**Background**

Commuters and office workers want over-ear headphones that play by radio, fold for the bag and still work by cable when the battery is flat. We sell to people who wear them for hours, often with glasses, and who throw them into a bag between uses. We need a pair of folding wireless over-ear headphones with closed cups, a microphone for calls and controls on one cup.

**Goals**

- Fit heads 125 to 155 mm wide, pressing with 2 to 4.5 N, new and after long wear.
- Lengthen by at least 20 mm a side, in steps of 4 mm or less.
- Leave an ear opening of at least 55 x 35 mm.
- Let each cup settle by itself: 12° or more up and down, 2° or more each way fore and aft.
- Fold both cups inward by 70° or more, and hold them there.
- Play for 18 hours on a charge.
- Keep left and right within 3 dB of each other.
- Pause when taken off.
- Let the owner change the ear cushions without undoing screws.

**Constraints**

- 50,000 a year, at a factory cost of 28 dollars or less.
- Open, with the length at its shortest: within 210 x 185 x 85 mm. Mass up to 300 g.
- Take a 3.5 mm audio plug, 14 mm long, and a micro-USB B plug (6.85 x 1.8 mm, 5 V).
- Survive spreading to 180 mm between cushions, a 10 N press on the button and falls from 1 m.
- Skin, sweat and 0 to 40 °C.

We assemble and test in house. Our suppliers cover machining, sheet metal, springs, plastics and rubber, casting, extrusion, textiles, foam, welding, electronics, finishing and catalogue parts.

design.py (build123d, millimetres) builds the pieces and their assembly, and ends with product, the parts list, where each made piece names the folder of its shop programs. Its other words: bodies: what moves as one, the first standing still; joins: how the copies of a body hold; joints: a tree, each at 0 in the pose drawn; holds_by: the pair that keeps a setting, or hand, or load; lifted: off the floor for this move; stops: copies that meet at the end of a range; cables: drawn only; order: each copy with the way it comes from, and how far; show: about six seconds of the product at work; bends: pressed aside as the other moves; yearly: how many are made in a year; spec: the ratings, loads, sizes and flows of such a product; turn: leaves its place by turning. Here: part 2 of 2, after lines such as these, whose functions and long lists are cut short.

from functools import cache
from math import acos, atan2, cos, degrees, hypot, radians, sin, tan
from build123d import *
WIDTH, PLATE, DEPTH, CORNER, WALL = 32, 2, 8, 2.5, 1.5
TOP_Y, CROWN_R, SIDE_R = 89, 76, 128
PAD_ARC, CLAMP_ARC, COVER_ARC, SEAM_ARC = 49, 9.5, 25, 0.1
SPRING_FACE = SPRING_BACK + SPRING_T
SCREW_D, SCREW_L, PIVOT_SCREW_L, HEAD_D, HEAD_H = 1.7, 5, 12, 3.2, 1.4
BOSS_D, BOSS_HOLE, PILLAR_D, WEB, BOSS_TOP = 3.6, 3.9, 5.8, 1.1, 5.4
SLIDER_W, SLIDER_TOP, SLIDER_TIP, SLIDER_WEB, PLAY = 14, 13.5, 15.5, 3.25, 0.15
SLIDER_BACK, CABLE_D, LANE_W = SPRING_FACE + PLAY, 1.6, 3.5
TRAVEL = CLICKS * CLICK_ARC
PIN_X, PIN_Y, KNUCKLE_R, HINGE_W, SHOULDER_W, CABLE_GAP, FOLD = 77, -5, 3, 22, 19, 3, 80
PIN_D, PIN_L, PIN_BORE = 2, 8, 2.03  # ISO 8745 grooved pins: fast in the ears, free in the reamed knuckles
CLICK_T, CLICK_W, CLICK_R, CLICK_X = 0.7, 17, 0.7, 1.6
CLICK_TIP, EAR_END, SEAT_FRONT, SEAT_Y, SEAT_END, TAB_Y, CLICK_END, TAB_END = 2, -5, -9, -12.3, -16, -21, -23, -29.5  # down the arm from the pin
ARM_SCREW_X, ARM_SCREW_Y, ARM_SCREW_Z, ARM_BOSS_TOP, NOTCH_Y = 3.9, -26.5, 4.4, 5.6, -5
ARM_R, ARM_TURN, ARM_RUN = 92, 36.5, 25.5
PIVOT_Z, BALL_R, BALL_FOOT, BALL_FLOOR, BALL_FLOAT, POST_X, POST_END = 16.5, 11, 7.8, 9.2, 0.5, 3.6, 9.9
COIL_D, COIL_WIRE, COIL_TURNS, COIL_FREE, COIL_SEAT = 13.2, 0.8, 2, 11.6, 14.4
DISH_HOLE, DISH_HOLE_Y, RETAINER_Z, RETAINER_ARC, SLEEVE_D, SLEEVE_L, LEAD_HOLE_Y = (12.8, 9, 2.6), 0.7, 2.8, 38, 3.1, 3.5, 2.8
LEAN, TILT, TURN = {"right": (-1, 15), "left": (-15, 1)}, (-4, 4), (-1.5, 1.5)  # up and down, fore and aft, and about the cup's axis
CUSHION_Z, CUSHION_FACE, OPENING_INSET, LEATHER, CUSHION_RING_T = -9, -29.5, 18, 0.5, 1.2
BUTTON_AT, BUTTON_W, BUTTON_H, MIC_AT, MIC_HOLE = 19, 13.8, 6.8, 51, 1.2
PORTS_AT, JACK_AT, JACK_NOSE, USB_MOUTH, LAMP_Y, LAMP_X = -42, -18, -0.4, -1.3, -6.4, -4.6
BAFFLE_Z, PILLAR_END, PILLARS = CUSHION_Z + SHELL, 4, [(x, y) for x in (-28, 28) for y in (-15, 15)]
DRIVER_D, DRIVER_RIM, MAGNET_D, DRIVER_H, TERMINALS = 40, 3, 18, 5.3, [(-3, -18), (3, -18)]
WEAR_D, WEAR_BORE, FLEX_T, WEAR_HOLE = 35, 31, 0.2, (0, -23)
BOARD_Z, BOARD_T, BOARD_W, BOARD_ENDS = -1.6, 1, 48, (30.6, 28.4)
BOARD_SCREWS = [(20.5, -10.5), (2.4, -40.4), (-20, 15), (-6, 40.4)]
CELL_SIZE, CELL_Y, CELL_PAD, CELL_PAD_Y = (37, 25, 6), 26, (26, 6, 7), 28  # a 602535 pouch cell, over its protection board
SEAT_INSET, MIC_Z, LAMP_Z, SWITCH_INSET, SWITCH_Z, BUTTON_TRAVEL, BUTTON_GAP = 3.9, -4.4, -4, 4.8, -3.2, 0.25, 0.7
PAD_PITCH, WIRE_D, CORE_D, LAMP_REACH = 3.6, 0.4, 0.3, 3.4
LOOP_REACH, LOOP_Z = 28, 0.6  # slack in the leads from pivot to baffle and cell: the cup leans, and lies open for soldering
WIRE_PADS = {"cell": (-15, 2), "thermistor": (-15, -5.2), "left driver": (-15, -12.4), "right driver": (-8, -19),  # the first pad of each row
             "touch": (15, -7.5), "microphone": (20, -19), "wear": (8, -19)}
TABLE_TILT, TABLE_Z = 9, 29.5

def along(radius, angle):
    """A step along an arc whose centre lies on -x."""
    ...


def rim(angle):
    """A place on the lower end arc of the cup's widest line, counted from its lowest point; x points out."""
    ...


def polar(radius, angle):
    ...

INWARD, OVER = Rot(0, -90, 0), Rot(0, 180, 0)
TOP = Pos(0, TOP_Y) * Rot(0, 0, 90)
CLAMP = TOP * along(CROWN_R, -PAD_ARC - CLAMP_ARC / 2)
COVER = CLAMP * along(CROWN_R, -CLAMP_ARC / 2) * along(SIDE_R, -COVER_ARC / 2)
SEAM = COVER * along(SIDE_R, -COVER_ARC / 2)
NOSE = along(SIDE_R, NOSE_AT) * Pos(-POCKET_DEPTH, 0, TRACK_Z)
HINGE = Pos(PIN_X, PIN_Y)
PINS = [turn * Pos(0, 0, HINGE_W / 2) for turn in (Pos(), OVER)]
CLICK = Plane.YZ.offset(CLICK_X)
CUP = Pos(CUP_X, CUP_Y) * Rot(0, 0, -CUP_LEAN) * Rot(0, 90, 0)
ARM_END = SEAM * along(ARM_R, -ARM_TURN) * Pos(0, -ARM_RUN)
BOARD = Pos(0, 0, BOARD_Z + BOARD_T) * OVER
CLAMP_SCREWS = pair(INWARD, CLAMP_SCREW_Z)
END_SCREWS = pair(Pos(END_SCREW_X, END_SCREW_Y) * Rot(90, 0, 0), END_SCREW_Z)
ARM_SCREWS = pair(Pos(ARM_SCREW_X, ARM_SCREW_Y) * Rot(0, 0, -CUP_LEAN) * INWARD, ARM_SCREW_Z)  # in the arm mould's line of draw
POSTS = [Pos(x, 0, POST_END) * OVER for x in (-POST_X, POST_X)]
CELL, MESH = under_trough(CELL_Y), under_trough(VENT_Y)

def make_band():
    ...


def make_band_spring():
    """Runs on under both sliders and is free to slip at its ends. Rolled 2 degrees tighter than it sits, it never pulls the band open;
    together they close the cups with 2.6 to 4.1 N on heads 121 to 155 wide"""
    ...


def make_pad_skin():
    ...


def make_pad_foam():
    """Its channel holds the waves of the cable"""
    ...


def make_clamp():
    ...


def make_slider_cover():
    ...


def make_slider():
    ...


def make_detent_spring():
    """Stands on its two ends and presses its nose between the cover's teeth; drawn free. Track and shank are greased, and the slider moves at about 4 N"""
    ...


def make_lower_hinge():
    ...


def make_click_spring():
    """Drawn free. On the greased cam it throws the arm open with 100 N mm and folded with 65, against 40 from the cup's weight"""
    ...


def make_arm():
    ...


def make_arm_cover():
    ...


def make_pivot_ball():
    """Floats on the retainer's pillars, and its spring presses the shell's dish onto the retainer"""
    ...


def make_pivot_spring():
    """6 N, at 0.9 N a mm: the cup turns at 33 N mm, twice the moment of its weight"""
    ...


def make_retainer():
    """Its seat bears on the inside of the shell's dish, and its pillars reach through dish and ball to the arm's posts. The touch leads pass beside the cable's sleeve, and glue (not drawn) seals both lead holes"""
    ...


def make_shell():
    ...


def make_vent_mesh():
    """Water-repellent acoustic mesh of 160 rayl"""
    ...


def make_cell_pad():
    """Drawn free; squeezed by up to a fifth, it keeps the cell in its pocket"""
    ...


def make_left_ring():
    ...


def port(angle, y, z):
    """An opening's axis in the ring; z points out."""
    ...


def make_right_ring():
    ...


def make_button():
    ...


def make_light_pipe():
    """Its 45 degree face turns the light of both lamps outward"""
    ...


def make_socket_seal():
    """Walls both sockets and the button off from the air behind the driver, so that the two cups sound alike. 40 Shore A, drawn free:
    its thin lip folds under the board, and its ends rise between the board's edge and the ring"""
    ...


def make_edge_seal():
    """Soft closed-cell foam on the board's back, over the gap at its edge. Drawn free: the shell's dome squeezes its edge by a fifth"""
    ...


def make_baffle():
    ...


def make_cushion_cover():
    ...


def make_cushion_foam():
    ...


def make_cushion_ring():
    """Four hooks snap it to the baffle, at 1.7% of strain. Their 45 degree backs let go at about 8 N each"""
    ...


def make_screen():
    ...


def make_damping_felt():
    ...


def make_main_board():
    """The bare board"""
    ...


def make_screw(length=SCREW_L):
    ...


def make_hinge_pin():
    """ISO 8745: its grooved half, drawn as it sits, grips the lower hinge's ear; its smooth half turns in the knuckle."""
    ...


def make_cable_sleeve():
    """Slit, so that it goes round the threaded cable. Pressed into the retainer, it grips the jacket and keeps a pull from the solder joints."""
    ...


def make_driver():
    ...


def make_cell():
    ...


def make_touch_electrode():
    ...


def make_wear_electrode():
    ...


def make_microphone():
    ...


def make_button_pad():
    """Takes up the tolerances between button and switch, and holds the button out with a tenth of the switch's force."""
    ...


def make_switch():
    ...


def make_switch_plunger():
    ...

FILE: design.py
POSE = Pos(0, 0, TABLE_Z) * Rot(-TABLE_TILT, 0, 0)
SIDES = RIGHT, LEFT = POSE * OVER, POSE  # the wearer's right and left
CUPS = RIGHT_CUP, LEFT_CUP = RIGHT * CUP, LEFT * CUP
SWITCH = rim(BUTTON_AT) * Pos(-SWITCH_INSET, 0, SWITCH_Z)

if __name__ == "__main__":
    clamp, slider_cover, slider, detent_spring = make_clamp(), make_slider_cover(), make_slider(), make_detent_spring()
    lower_hinge, click_spring, hinge_pin, arm, arm_cover = make_lower_hinge(), make_click_spring(), make_hinge_pin(), make_arm(), make_arm_cover()
    ball, pivot_spring, retainer, shell, baffle = make_pivot_ball(), make_pivot_spring(), make_retainer(), make_shell(), make_baffle()
    cushion_cover, cushion_foam, cushion_ring = make_cushion_cover(), make_cushion_foam(), make_cushion_ring()
    driver, felt, screen, screw = make_driver(), make_damping_felt(), make_screen(), make_screw()
    assembly = Compound(children=[
        POSE * make_band(),  # Band-1
        POSE * make_band_spring(),  # Band spring-1
        POSE * TOP * make_pad_skin(),  # Pad skin-1
        POSE * TOP * make_pad_foam(),  # Pad foam-1
        *[side * CLAMP * clamp for side in SIDES],  # Clamp
        *[side * COVER * slider_cover for side in SIDES],  # Slider cover
        *[side * COVER * slider for side in SIDES],  # Slider
        *[side * COVER * NOSE * detent_spring for side in SIDES],  # Detent spring
        *[side * HINGE * lower_hinge for side in SIDES],  # Lower hinge
        *[side * HINGE * place * hinge_pin for side in SIDES for place in PINS],  # Hinge pin
        *[side * HINGE * click_spring for side in SIDES],  # Click spring
        *[cup * arm for cup in CUPS],  # Arm
        *[cup * arm_cover for cup in CUPS],  # Arm cover
        *[cup * ball for cup in CUPS],  # Pivot ball
        *[cup * retainer for cup in CUPS],  # Retainer
        *[cup * Pos(0, 0, BALL_FLOOR) * pivot_spring for cup in CUPS],  # Pivot spring
        *[cup * Pos(0, 0, RETAINER_Z) * make_cable_sleeve() for cup in CUPS],  # Cable sleeve
        *[cup * shell for cup in CUPS],  # Shell
        *[cup * MESH * make_vent_mesh() for cup in CUPS],  # Vent mesh
        RIGHT_CUP * make_right_ring(),  # Right ring-1
        LEFT_CUP * make_left_ring(),  # Left ring-1
        *[cup * baffle for cup in CUPS],  # Baffle
        *[cup * Pos(0, 0, BAFFLE_Z) * driver for cup in CUPS],  # Driver
        *[cup * Pos(0, 0, BAFFLE_Z + DRIVER_RIM) * felt for cup in CUPS],  # Damping felt
        *[cup * screen for cup in CUPS],  # Screen
        *[cup * cushion_ring for cup in CUPS],  # Cushion ring
        *[cup * cushion_foam for cup in CUPS],  # Cushion foam
        *[cup * cushion_cover for cup in CUPS],  # Cushion cover
        RIGHT_CUP * BOARD * make_main_board(),  # Main board-1
        RIGHT_CUP * Pos(0, 0, BAFFLE_Z) * make_socket_seal(),  # Socket seal-1
        RIGHT_CUP * rim(0) * Pos(0, 0, BOARD_Z + BOARD_T) * make_edge_seal(),  # Edge seal-1
        RIGHT_CUP * rim(BUTTON_AT) * make_button(),  # Button-1
        RIGHT_CUP * SWITCH * Pos(BUTTON_GAP, 0) * make_button_pad(),  # Button pad-1
        RIGHT_CUP * SWITCH * make_switch(),  # Tact switch-1
        RIGHT_CUP * SWITCH * make_switch_plunger(),  # Switch plunger-1
        RIGHT_CUP * rim(PORTS_AT) * Pos(LAMP_X, LAMP_Y, LAMP_Z) * make_light_pipe(),  # Light pipe-1
        RIGHT_CUP * port(MIC_AT, 0, MIC_Z) * Pos(0, 0, -SEAT_INSET) * make_microphone(),  # Microphone-1
        RIGHT_CUP * Pos(0, 0, CUSHION_Z) * make_wear_electrode(),  # Wear electrode-1
        RIGHT * ARM_END * Pos(-PLATE, 0) * INWARD * make_touch_electrode(),  # Touch electrode-1
        LEFT_CUP * CELL * make_cell(),  # Cell-1
        LEFT_CUP * Pos(0, CELL_PAD_Y, BAFFLE_Z) * make_cell_pad(),  # Cell pad-1
        *[side * CLAMP * place * Pos(0, 0, BOSS_TOP + WEB) * screw for side in SIDES for place in CLAMP_SCREWS],  # Clamp screw
        *[side * place * screw for side in SIDES for place in END_SCREWS],  # Cover screw
        *[side * HINGE * place * Pos(0, 0, ARM_BOSS_TOP + WEB) * screw for side in SIDES for place in ARM_SCREWS],  # Arm screw
        *[cup * place * Pos(0, 0, POST_END - RETAINER_Z) * make_screw(PIVOT_SCREW_L) for cup in CUPS for place in POSTS],  # Pivot screw
        *[cup * Pos(x, y, PILLAR_END - WEB) * OVER * screw for cup in CUPS for x, y in PILLARS],  # Baffle screw
        *[RIGHT_CUP * Pos(x, y, BOARD_Z + BOARD_T) * screw for x, y in BOARD_SCREWS],  # Board screw
    ])


def at(place, *point):
    return list((place * Pos(*point)).position) if point else list(place.position)


def way(place, *vector):
    return list((place * Pos(*vector)).position - place.position)


def put(copies, place, vector, travel):
    return {"put": copies, "from": way(place, *vector), "travel": travel}


def numbers(name, side, each):
    return [f"{name}-{(side - 1) * each + k + 1}" for k in range(each)]


def made(material, finish, **more):
    return {"material": material, "finish": finish, **more}


def wire(diameter, colour, *points):
    """points: (body, place, point, direction)"""
    return {"d": diameter, "finish": f"{colour} rubber", "through": [[body, at(place, *point), way(place, *toward)] for body, place, point, toward in points]}


def wire_pad(name, k, z):
    x, y = WIRE_PADS[name]
    return x, y + k * PAD_PITCH, z


def cable_run(ear, side):
    """The crossover's way on one side: from the pivot's sleeve, between the two hinge pins and up the slider's lane to the head pad."""
    cup, arm, slider, on, lane = side * CUP, f"{ear} arm", f"{ear} slider", (0, 1, 0), (-SLIDER_WEB - CABLE_D / 2 - 0.2, 0, 0)
    return [(arm, cup, (0, 0, COLLAR_Z), UP), (arm, cup, (0, 0, 12), UP), (arm, cup, (0, 4, COIL_SEAT + 1.2), on), (arm, side * SEAM * along(ARM_R, -30), (-3.3, 0, 0), on),
            (arm, side * HINGE, (0.3, TAB_Y, 0), (0.1, 1, 0)), *[(arm, side * HINGE, point, on) for point in ((CLICK_X / 2, SEAT_Y, 0), (CLICK_X / 2, EAR_END, 0), (0.5, 0, 0))],
            *[(slider, side * COVER * along(SIDE_R, arc), lane, on) for arc in (-COVER_ARC / 2, 0, SLIDER_TIP)],
            ("band", side * TOP * along(CROWN_R, -PAD_ARC), (-3.6, 0, 0), on)]


def crossover():
    """The way of a TPU jacket with six enamelled stranded cores. Its heat-set waves under the pad hold 70 mm, and draw it back as the sliders close."""
    waves = [("band", POSE * TOP * along(CROWN_R, 7.5 * (5.5 - n)), (-SPRING_FACE - 1.1, 0, 6 * (-1) ** n), (0, -1, 0)) for n in range(12)]
    down = [(body, place, point, [-v for v in toward]) for body, place, point, toward in reversed(cable_run("left", LEFT))]
    return *cable_run("right", RIGHT), *waves, *down


def slack(cup, *points):
    """A lead's loose loop, laid flat under the pivot. points: ((x, y), direction)"""
    return [(*cup, (*point, LOOP_Z), toward) for point, toward in points]


def core(k, row, pad, *end):
    """One of the crossover's cores, from its pad on the board to its part in the left cup."""
    x, y, z = wire_pad(row, pad, BOARD_Z + BOARD_T)
    inside = [(body, place, Plane(point, z_dir=toward).from_local_coords(polar(CORE_D + 0.05, 60 * k)), toward) for body, place, point, toward in crossover()]
    lane = k * WIRE_D
    loop = ((x + 2 + lane, y - 3), (0, -1, 0)), ((x / 2, lane - LOOP_REACH), (1, 0, 0)), ((-1 - lane, -6), (0, 1, 0))
    return wire(CORE_D, "black", (*R_CUP, (x, y, z), UP), *slack(R_CUP, *loop), *inside, *end)

def leads():
    """All wires"""
    under, terminal, back = BOARD_Z, BAFFLE_Z + DRIVER_RIM + 0.6, (0, -1, 0)
    microphone, touch = ("right cup", RIGHT_CUP * rim(MIC_AT)), ("right arm", RIGHT * ARM_END)
    cables = [wire(CABLE_D, "black", *crossover())]
    for k in range(4):
        lane = k * WIRE_D
        loop = ((-6, lane - 3), IN), ((5 + lane - LOOP_REACH, 3), (0, 1, 0)), ((-10, 8 - lane), (1, 0, 0))
        cables += [core(k, ("cell", "thermistor")[k // 2], k % 2, *slack(L_CUP, *loop), ("left cup", LEFT_CUP * CELL, (3 * k - 4.5, -CELL_SIZE[1] / 2, 1.5 - CELL_SIZE[2]), (0, 1, 0)))]
    for k, (x, y) in enumerate(TERMINALS):
        colour, offset = ("red", "black")[k], 0.6 * k - 0.3
        loop = ((6, -offset), (1, 0, 0)), ((LOOP_REACH - 5 - offset, y / 2), back), ((x + 7, y - offset), IN)
        cables += [
            core(4 + k, "left driver", k, *slack(L_CUP, *loop), (*L_CUP, (x, y, terminal), DOWN)),
            wire(WIRE_D, colour, (*R_CUP, (x, y, terminal), UP), (*R_CUP, (x - 2, y - 3 - 3 * k, terminal + 1), IN), (*R_CUP, wire_pad("right driver", 1 - k, under), UP)),
            wire(WIRE_D, colour, (*microphone, (-SEAT_INSET - 2, 3 * offset, MIC_Z), IN), (*R_CUP, (21 + offset, -24, MIC_Z), (0, 1, 0)), (*R_CUP, wire_pad("microphone", k, under), UP)),
            wire(FLEX_T, colour, (*R_CUP, (offset, -WEAR_D / 2, CUSHION_Z + FLEX_T / 2), back), (*R_CUP, (offset, WEAR_HOLE[1] + 1, CUSHION_Z + FLEX_T / 2), back),
                 (*R_CUP, (offset, WEAR_HOLE[1], BAFFLE_Z), UP), (*R_CUP, (4, WEAR_HOLE[1] + offset, terminal), (1, 0, 0)), (*R_CUP, wire_pad("wear", k, under), UP))]
    for k in range(4):
        x, (pad_x, pad_y, top) = 0.3 * k - 0.45, wire_pad("touch", k, BOARD_Z + BOARD_T)
        loop = ((-x, -8), back), ((pad_x / 2, -LOOP_REACH - x), (1, 0, 0)), ((pad_x - 2.5 - x, pad_y - 3), (0, 1, 0))
        cables += [wire(CORE_D, "grey", (*touch, (-PLATE - FLEX_T, 10, 4 * x), IN), *[("right arm", RIGHT_CUP, (x, -1.4, h), DOWN) for h in (12, BALL_FOOT)],
                        *[("right arm", RIGHT_CUP * Pos(0, -LEAD_HOLE_Y) * Rot(0, 0, 90 * k), (0.25, 0, h), DOWN) for h in (RETAINER_Z + WEB, RETAINER_Z)],
                        *slack(R_CUP, *loop), (*R_CUP, (pad_x, pad_y, top), DOWN))]
    return cables


BLACK, GREY, STRIP = "#1c1c1e plastic", "#7b7b79 paint", "stainless spring steel 301"
UP, DOWN, IN = (0, 0, 1), (0, 0, -1), (-1, 0, 0)
EARS = ((1, "right", RIGHT), (2, "left", LEFT))
MADE = {
    "Band": made("PC-ABS", BLACK), "Band spring": made(STRIP, "stainless steel", flexible=True),
    "Pad skin": made("rubber EPDM", "#242527 rubber"), "Pad foam": made("foam", "grey foam"),
    "Clamp": made("PC-ABS", GREY), "Slider cover": made("PC-ABS", GREY), "Slider": made("zinc", "chrome"),
    "Detent spring": made("spring steel", "blackened steel", flexible=True), "Lower hinge": made("zinc", "chrome"), "Click spring": made("spring steel", "blackened steel", flexible=True),
    "Arm": made("PC-ABS", GREY), "Arm cover": made("PC-ABS", GREY),
    "Pivot ball": made("acetal (POM)", BLACK), "Pivot spring": made("stainless steel 304", "stainless steel"), "Retainer": made("acetal (POM)", BLACK), "Shell": made("PC-ABS", BLACK),
    "Right ring": made("ABS", GREY), "Left ring": made("ABS", GREY), "Button": made("ABS", GREY), "Light pipe": made("PC", "clear"), "Baffle": made("ABS", BLACK),
    "Damping felt": made("felt", "grey felt"), "Screen": made("foam", "black foam"), "Vent mesh": made("fabric", "black fabric"), "Cell pad": made("foam", "black foam"), "Main board": made("FR4", "green"),
    "Socket seal": made("TPE", "black rubber"), "Edge seal": made("foam", "black foam"),
    # The cover is leatherette: polyurethane on a stretch knit
    "Cushion ring": made("ABS", BLACK), "Cushion foam": made("foam", "grey foam"), "Cushion cover": made("fabric", "#262628 plastic"),
}
SWITCH_UNIT = "side-push tact switch 4.5 x 3.4 x 3.2, 1.6 N, 12 V 50 mA"
BOUGHT = {  # a unit's material is that of its case
    "Hinge pin": {"bought": f"half-length grooved pin ISO 8745 {PIN_D} x {PIN_L}, greased", "material": "stainless steel 303", "finish": "stainless steel", "grams": 0.2},
    **{f"{name} screw": {"bought": f"TAPPING {SCREW_D}x{SCREW_L}", "finish": "blackened steel"} for name in ("Clamp", "Cover", "Arm", "Baffle", "Board")},
    "Pivot screw": {"bought": f"TAPPING {SCREW_D}x{PIVOT_SCREW_L}", "finish": "blackened steel"},
    "Cable sleeve": {"bought": f"slit rubber strain-relief sleeve with collar, {CABLE_D} x {SLEEVE_D} x {SLEEVE_L + 1}", "material": "rubber", "finish": "black rubber", "grams": 0.02},
    "Driver": {"bought": "headphone speaker driver 40 mm 32 ohm 30 mW", "material": "ABS", "finish": BLACK, "grams": 15},
    "Cell": {"bought": "lithium polymer pouch cell 602535 3.7 V 500 mAh with protection board and thermistor", "material": "aluminium", "finish": "aluminium", "grams": 11},
    "Microphone": {"bought": "electret microphone 4 x 1.5 in rubber boot", "material": "rubber", "finish": "black rubber", "grams": 0.2},
    "Touch electrode": {"bought": "self-adhesive flex touch electrode, four sectors, 24 mm", "material": "PET", "finish": "copper", "grams": 0.2},
    "Wear electrode": {"bought": "self-adhesive flex ring electrode with guard, 35 mm", "material": "PET", "finish": "copper", "grams": 0.1},
    "Button pad": {"bought": "self-adhesive microcellular foam pad 3 x 2 x 1", "material": "foam", "finish": "black foam", "grams": 0.01},
    "Tact switch": {"bought": SWITCH_UNIT, "material": "PA6", "finish": "stainless steel", "grams": 0.1},
    "Switch plunger": {"bought": SWITCH_UNIT, "material": "PA6", "finish": BLACK, "grams": 0.01},
}


def band_steps(n, side):
    return [
        {"group": f"slider {n}", "steps": [{"put": [f"Slider-{n}"]}, put([f"Detent spring-{n}"], side * COVER * NOSE, IN, 6)]},
        put([f"@slider {n}"], side * COVER, IN, 20), put([f"Slider cover-{n}"], side * SEAM, IN, 20), put(numbers("Cover screw", n, 2), side, (0, -1, 0), 20),
        {"group": f"hinge {n}", "steps": [{"put": [f"Lower hinge-{n}"]}, put([f"Click spring-{n}"], side * CLICK.location, IN, 36)]}, put([f"@hinge {n}"], side, (0, -1, 0), 15),
        *[put([pin], side * place, UP, 12) for pin, place in zip(numbers("Hinge pin", n, 2), PINS)],
        put([f"Clamp-{n}"], side * CLAMP * along(CROWN_R, -CLAMP_ARC / 2), IN, 15), put(numbers("Clamp screw", n, 2), side * CLAMP, IN, 12)]


def arm_steps(n, side):
    cup = side * CUP
    touch = [{"group": "touch arm", "steps": [{"put": ["Arm-1"]}, put(["Touch electrode-1"], cup, DOWN, 20)]}] if side is RIGHT else []
    cell = [put(["Cell-1"], cup, DOWN, 15)] if side is LEFT else []
    return [
        put([f"Arm cover-{n}"], side * SEAM, IN, 12),
        *touch, put(["@touch arm" if touch else f"Arm-{n}"], cup, UP, 20), put(numbers("Arm screw", n, 2), cup, DOWN, 12),
        put([f"Pivot spring-{n}"], cup, DOWN, 15), put([f"Pivot ball-{n}"], cup, DOWN, 15), put([f"Shell-{n}"], cup, DOWN, 25), put([f"Vent mesh-{n}"], cup, DOWN, 12),
        put([f"Retainer-{n}"], cup, DOWN, 15), put(numbers("Pivot screw", n, 2), cup, DOWN, 15), put([f"Cable sleeve-{n}"], cup, DOWN, 8), *cell]


def baffle_steps(n, side):
    cup = side * CUP
    steps = [{"put": [f"Baffle-{n}"]}, put([f"Driver-{n}"], cup, UP, 10), put([f"Damping felt-{n}"], cup, UP, 10)]
    if side is RIGHT:
        steps += [
            put(["Wear electrode-1"], cup, DOWN, 5),
            {"group": "ring", "steps": [{"put": ["Right ring-1"]}, put(["Light pipe-1"], cup * rim(PORTS_AT), IN, 8), put(["Microphone-1"], cup * rim(MIC_AT), IN, 8),
                                        put(["Button-1"], cup * rim(BUTTON_AT), IN, 8), put(["Button pad-1"], cup * rim(BUTTON_AT), IN, 4)]},
            put(["@ring"], cup, UP, 15), put(["Socket seal-1"], cup, UP, 10),
            {"group": "board", "steps": [{"put": ["Main board-1"]}, put(["Tact switch-1", "Switch plunger-1"], cup, DOWN, 6)]},
            {"put": ["@board"], "path": [way(cup * rim(JACK_AT - 6), -2.2, 0, 0), way(cup, 0, 0, 12)]}, put(numbers("Board screw", 1, len(BOARD_SCREWS)), cup, UP, 10),
            put(["Edge seal-1"], cup, UP, 6)]
    else:
        steps += [put(["Cell pad-1"], cup, UP, 12), put(["Left ring-1"], cup, UP, 15)]
    return [{"group": f"baffle {n}", "steps": steps}, put([f"@baffle {n}"], cup, DOWN, 15), put(numbers("Baffle screw", n, 4), cup, DOWN, 20), put([f"Screen-{n}"], cup, DOWN, 5)]


def cushion_steps(n, side):
    cup = side * CUP
    return [{"group": f"cushion {n}", "steps": [{"put": [f"Cushion ring-{n}"]}, put([f"Cushion foam-{n}"], cup, DOWN, 10), put([f"Cushion cover-{n}"], cup, DOWN, 25)]},
            put([f"@cushion {n}"], cup, DOWN, 8)]


def copies(n, *names):
    return [f"{name}-{n}" for name in names]


COLLAR_Z = RETAINER_Z - 1
R_CUP, L_CUP = ("right cup", RIGHT_CUP), ("left cup", LEFT_CUP)
ONE_SIDE = {"right": ["Right ring-1", "Main board-1", "Tact switch-1", "Light pipe-1", "Microphone-1", "Wear electrode-1", "Socket seal-1", "Edge seal-1", *numbers("Board screw", 1, len(BOARD_SCREWS))],
            "left": ["Left ring-1", "Cell-1", "Cell pad-1"]}

product = {
    "name": "Folding wireless over-ear headphones",
    "yearly": 50000,
    "pieces": {**{name: {"folder": name.lower().replace(" ", "_"), **piece} for name, piece in MADE.items()}, **BOUGHT},
    "bodies": {
        "band": ["Band-1"],
        **{f"{ear} slider": copies(n, "Slider", "Detent spring") for n, ear, side in EARS},
        **{f"{ear} arm": copies(n, "Lower hinge", "Click spring", "Arm", "Arm cover", "Pivot ball", "Pivot spring", "Retainer", "Cable sleeve")
           + numbers("Hinge pin", n, 2) + numbers("Arm screw", n, 2) + numbers("Pivot screw", n, 2) + ["Touch electrode-1"] * (ear == "right") for n, ear, side in EARS},
        **{f"{ear} cup": copies(n, "Shell", "Vent mesh", "Baffle", "Driver", "Damping felt", "Screen", "Cushion ring", "Cushion foam", "Cushion cover")
           + numbers("Baffle screw", n, 4) + ONE_SIDE[ear] for n, ear, side in EARS},
        "button": ["Button-1", "Button pad-1", "Switch plunger-1"],
    },
    "joins": [
        ["Pad foam-1", "Pad skin-1", "glue"], ["Pad skin-1", "Band-1", "glue"], ["Touch electrode-1", "Arm-1", "glue"], ["Wear electrode-1", "Baffle-1", "glue"], ["Cell-1", "Shell-2", "glue"],
        ["Microphone-1", "Right ring-1", "glue"], ["Light pipe-1", "Right ring-1", "glue"], ["Button pad-1", "Button-1", "glue"], ["Tact switch-1", "Main board-1", "solder"],
        ["Socket seal-1", "Baffle-1", "glue"], ["Edge seal-1", "Main board-1", "glue"],
        ["Cell pad-1", "Baffle-2", "glue"], *[[pin, f"Lower hinge-{n}", "press"] for n in (1, 2) for pin in numbers("Hinge pin", n, 2)],
        *[[*copies(n, a, b), how] for n in (1, 2) for a, b, how in (
            ("Vent mesh", "Shell", "glue"), ("Cable sleeve", "Retainer", "press"), ("Driver", "Baffle", "glue"), ("Damping felt", "Driver", "glue"), ("Screen", "Baffle", "glue"),
            ("Cushion foam", "Cushion ring", "glue"), ("Cushion cover", "Cushion ring", "glue"), ("Cushion ring", "Baffle", "snap"))],
    ],
    "joints": [
        *[joint for n, ear, side in EARS for joint in (
            {"name": f"{ear} length", "type": "hinge", "on": "band", "moves": f"{ear} slider", "at": at(side * COVER, -SIDE_R, 0, 0), "axis": way(side, *DOWN),
             "range": [0, TRAVEL], "holds_by": copies(n, "Detent spring", "Slider cover"), "lifted": True},
            {"name": f"{ear} fold", "type": "hinge", "on": f"{ear} slider", "moves": f"{ear} arm", "at": at(side * HINGE), "axis": way(side, *DOWN),
             "range": [0, FOLD], "holds_by": copies(n, "Click spring", "Slider"), "lifted": True},
            {"name": f"{ear} pivot", "type": "ball", "on": f"{ear} arm", "moves": f"{ear} cup", "at": at(side * CUP, 0, 0, PIVOT_Z), "axis": way(side * CUP, *UP),
             "range": {"tilt": TILT, "lean": LEAN[ear], "turn": TURN}, "holds_by": copies(n, "Pivot ball", "Shell"), "lifted": True})],
        {"name": "press", "type": "slide", "on": "right cup", "moves": "button", "at": at(RIGHT_CUP * SWITCH), "axis": way(RIGHT_CUP * SWITCH, *IN), "range": [0, BUTTON_TRAVEL]},
    ],
    "stops": [
        *[stop for n, ear, side in EARS for stop in (
            {"joint": f"{ear} length", "at": 0, "between": copies(n, "Slider", "Slider cover")}, {"joint": f"{ear} length", "at": TRAVEL, "between": copies(n, "Slider", "Slider cover")},
            {"joint": f"{ear} fold", "at": 0, "between": copies(n, "Lower hinge", "Slider")}, {"joint": f"{ear} fold", "at": FOLD, "between": copies(n, "Lower hinge", "Slider")})],
        {"joint": "press", "at": 0, "between": ["Button-1", "Right ring-1"]}, {"joint": "press", "at": BUTTON_TRAVEL, "between": ["Switch plunger-1", "Tact switch-1"]},
    ],
    # With its slider closed, the folded cup's cushion touches the cover 4 degrees before the hinge's stop.
    "bends": [pressed for n in (1, 2) for pressed in (copies(n, "Detent spring", "Slider cover"), copies(n, "Click spring", "Slider"), copies(n, "Cushion cover", "Slider cover"))],
    "cables": leads(),
    "order": [
        {"put": ["Band-1"]}, put(["Band spring-1"], POSE, (0, -1, 0), 90),
        {"group": "pad", "steps": [{"put": ["Pad skin-1"]}, put(["Pad foam-1"], POSE, (0, 1, 0), 25)]}, put(["@pad"], POSE, (0, -1, 0), 90),
        *[step for stage in (band_steps, arm_steps, baffle_steps, cushion_steps) for n, ear, side in EARS for step in stage(n, side)],
    ],
    "show": [
        {"move": {"press": BUTTON_TRAVEL}, "seconds": 0.3}, {"move": {"press": 0}, "light": True, "seconds": 0.3},
        {"move": {"right length": TRAVEL}, "seconds": 0.8}, {"move": {"right length": 0, "left length": TRAVEL}, "seconds": 0.8},
        {"move": {"left length": 0, "right pivot.lean": LEAN["right"][1], "left pivot.lean": LEAN["left"][0]}, "seconds": 0.8},
        {"move": {"right pivot.lean": 0, "left pivot.lean": 0}, "seconds": 0.5},
        {"move": {"right fold": FOLD}, "seconds": 1}, {"move": {"left fold": FOLD / 2}, "seconds": 0.7},  # past its crest, the cam holds the second cup against the first
        {"move": {"left fold": 0}, "seconds": 0.5}, {"move": {"right fold": 0}, "seconds": 0.8},
    ],
    "spec": {
        "size": [168, 190, None], "grams": 285, "volts": 3.7, "run_hours": 20,
        "loads": [{"on": f"Baffle-{n}", "newtons": 6.8, "way": way(side * CUP, *UP)} for n, ear, side in EARS] + [{"joint": "press", "newtons": 10}],
    },
}
